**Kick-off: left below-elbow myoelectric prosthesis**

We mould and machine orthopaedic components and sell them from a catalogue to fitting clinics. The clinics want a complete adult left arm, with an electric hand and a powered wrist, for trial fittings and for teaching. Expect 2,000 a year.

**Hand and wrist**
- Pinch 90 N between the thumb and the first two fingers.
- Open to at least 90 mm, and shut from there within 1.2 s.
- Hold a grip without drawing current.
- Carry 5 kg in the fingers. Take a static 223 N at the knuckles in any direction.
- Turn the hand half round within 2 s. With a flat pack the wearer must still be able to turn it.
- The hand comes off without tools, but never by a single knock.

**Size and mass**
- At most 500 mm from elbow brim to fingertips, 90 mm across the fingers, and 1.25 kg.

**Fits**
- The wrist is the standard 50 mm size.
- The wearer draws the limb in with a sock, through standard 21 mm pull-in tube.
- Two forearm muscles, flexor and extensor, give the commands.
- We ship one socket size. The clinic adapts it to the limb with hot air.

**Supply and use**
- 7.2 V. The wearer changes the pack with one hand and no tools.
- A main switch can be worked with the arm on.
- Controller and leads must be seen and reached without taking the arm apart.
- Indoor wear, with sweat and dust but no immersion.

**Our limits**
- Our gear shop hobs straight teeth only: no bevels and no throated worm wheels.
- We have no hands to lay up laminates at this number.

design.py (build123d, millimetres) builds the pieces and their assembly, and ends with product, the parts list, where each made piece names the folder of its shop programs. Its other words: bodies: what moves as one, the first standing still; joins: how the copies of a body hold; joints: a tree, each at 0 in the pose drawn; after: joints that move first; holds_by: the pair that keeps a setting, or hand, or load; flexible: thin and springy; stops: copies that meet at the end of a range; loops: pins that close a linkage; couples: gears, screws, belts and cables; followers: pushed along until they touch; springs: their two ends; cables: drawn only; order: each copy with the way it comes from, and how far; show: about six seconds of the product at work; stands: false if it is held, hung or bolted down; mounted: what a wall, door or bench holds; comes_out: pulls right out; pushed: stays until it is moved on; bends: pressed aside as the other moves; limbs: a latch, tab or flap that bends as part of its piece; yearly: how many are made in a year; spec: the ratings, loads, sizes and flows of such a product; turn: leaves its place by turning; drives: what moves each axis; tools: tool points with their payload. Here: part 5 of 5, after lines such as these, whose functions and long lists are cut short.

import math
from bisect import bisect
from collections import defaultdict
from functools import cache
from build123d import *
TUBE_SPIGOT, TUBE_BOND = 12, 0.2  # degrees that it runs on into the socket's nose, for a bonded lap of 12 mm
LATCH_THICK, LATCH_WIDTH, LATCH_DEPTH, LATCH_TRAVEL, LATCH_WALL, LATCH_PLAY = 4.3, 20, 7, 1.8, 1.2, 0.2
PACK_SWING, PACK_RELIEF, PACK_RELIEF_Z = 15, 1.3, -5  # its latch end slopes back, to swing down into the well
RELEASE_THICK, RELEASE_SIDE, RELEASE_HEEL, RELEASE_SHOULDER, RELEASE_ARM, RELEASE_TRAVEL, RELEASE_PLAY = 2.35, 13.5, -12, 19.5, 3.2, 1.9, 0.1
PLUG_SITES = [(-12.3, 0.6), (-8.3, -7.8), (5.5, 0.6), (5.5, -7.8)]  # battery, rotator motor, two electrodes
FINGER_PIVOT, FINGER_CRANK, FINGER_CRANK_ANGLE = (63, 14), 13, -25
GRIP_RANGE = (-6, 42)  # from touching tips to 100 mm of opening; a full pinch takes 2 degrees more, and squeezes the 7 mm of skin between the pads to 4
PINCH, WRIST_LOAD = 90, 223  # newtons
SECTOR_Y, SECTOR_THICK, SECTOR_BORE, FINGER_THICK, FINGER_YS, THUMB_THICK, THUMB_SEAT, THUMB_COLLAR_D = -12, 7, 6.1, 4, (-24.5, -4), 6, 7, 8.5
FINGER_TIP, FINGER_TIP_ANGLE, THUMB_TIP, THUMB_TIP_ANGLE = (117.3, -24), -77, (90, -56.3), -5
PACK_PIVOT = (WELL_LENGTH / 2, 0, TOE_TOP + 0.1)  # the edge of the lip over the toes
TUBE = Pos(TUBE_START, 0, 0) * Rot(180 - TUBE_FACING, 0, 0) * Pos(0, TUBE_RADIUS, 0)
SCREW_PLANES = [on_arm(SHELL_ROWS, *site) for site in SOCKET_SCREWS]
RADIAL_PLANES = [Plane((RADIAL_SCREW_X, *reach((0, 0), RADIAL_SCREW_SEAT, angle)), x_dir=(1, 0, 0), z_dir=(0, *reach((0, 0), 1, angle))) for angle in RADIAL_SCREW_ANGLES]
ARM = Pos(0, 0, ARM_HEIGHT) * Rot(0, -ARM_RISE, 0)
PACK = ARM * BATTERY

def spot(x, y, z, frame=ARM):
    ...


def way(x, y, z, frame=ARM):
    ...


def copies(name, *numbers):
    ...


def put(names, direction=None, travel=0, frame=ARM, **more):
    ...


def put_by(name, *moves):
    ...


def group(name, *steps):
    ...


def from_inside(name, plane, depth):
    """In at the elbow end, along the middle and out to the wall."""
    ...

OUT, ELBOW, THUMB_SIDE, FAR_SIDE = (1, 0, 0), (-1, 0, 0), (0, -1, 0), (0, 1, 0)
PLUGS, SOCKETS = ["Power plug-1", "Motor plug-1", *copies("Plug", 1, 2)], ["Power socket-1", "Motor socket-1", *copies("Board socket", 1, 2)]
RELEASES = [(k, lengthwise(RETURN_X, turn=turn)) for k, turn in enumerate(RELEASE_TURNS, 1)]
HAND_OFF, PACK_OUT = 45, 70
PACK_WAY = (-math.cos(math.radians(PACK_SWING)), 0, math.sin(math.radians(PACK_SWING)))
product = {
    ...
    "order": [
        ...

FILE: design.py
        group("battery frame", put("Battery frame-1"), put("@latch", (0, 0, 1), 10, PACK), put(copies("Latch pin", 1, 2), ELBOW, 12, PACK), put(copies("Battery contact", 1, 2), (0, 0, -1), 16, PACK),
              put(copies("Contact screw", 1, 2), (0, 0, -1), 14, PACK), put("Battery ejector-1", ELBOW, 14, PACK)),
        group("battery", put("Battery case-1"), put(copies("Battery stud", 1, 2), OUT, 5, PACK), *[put(name, (0, 0, 1), 16, PACK) for name in ("Cell-1", "Cell-2", "Battery lid-1")]),
        group("hand", put("@mechanism"), put("Inner hand-1", OUT, 135), put("Glove-1", OUT, 165)),
        group("forearm", put("Forearm shell-1"), put("Wrist collar-1", OUT, 28), put("@socket", ELBOW, 140),
              *[from_inside(f"Socket anchor-{k}", plane, 30) for k, plane in enumerate(SCREW_PLANES, 1)],
              *[put(f"Socket screw-{k}", tuple(plane.z_dir), 12) for k, plane in enumerate(SCREW_PLANES, 1)],
              put("Pull-in tube-1", (0, 1, 0), 30, ARM * TUBE, turn={"at": spot(0, 0, 0, ARM * TUBE), "axis": way(0, 0, 1, ARM * TUBE), "angle": 105 + TUBE_SPIGOT}),
              put("@battery frame", (0, 0, 1), 25, PACK), put("@rotator", OUT, 72),
              *[put(f"Rotator screw-{k}", tuple(plane.z_dir), 14) for k, plane in enumerate(RADIAL_PLANES, 1)],
              *[put_by(name, (-16, 0, 0), (0, -12 - y, 3 - z), (0, -40, 0)) for name, (y, z) in zip(PLUGS[::-1], PLUG_SITES[::-1])]),
        put("@hand"), put("@forearm", ELBOW, HAND_OFF, aside={f"Release slide-{k}": way(-RELEASE_TRAVEL, 0, 0, frame) for k, frame in RELEASES}),
        put("@battery", PACK_WAY, PACK_OUT, PACK, turn={"at": spot(*PACK_PIVOT, PACK), "axis": way(0, 1, 0, PACK), "angle": PACK_SWING}, aside={"Battery latch-1": way(-LATCH_TRAVEL, 0, 0, PACK)}),
    ],
    "show": [{"move": {"grip": GRIP_RANGE[1]}, "seconds": 1}, {"move": {"wrist": 90}, "seconds": 1}, {"move": {"grip": GRIP_RANGE[0]}, "seconds": 1},
             {"move": {"wrist": -90}, "seconds": 1.8}, {"move": {"grip": 20}, "seconds": 0.6}, {"move": {"grip": 0, "wrist": 0}, "seconds": 1}],
    "stands": False,
    "mounted": ["Inner socket-1"],  # worn on the residual limb
    "spec": {
        "grams": 1100,
        "volts": 7.2,
        "loads": [{"on": "Thumb-1", "newtons": PINCH, "way": way(0, 0, -1), "at": spot(THUMB_TIP[0] + 4, SECTOR_Y - THUMB_THICK + FINGER_THICK / 2, THUMB_TIP[1])},
                  *[{"on": f"Finger-{k}", "newtons": PINCH / 2, "way": way(1, 0, 1), "at": spot(FINGER_TIP[0], y - FINGER_THICK / 2, FINGER_TIP[1])} for k, y in enumerate(FINGER_YS, 1)],
                  *[{"on": "Chassis-1", "newtons": WRIST_LOAD, "way": way(*pull), "at": spot(FINGER_PIVOT[0], 0, FINGER_PIVOT[1])} for pull in (OUT, FAR_SIDE, (0, 0, -1))]],
    },
}
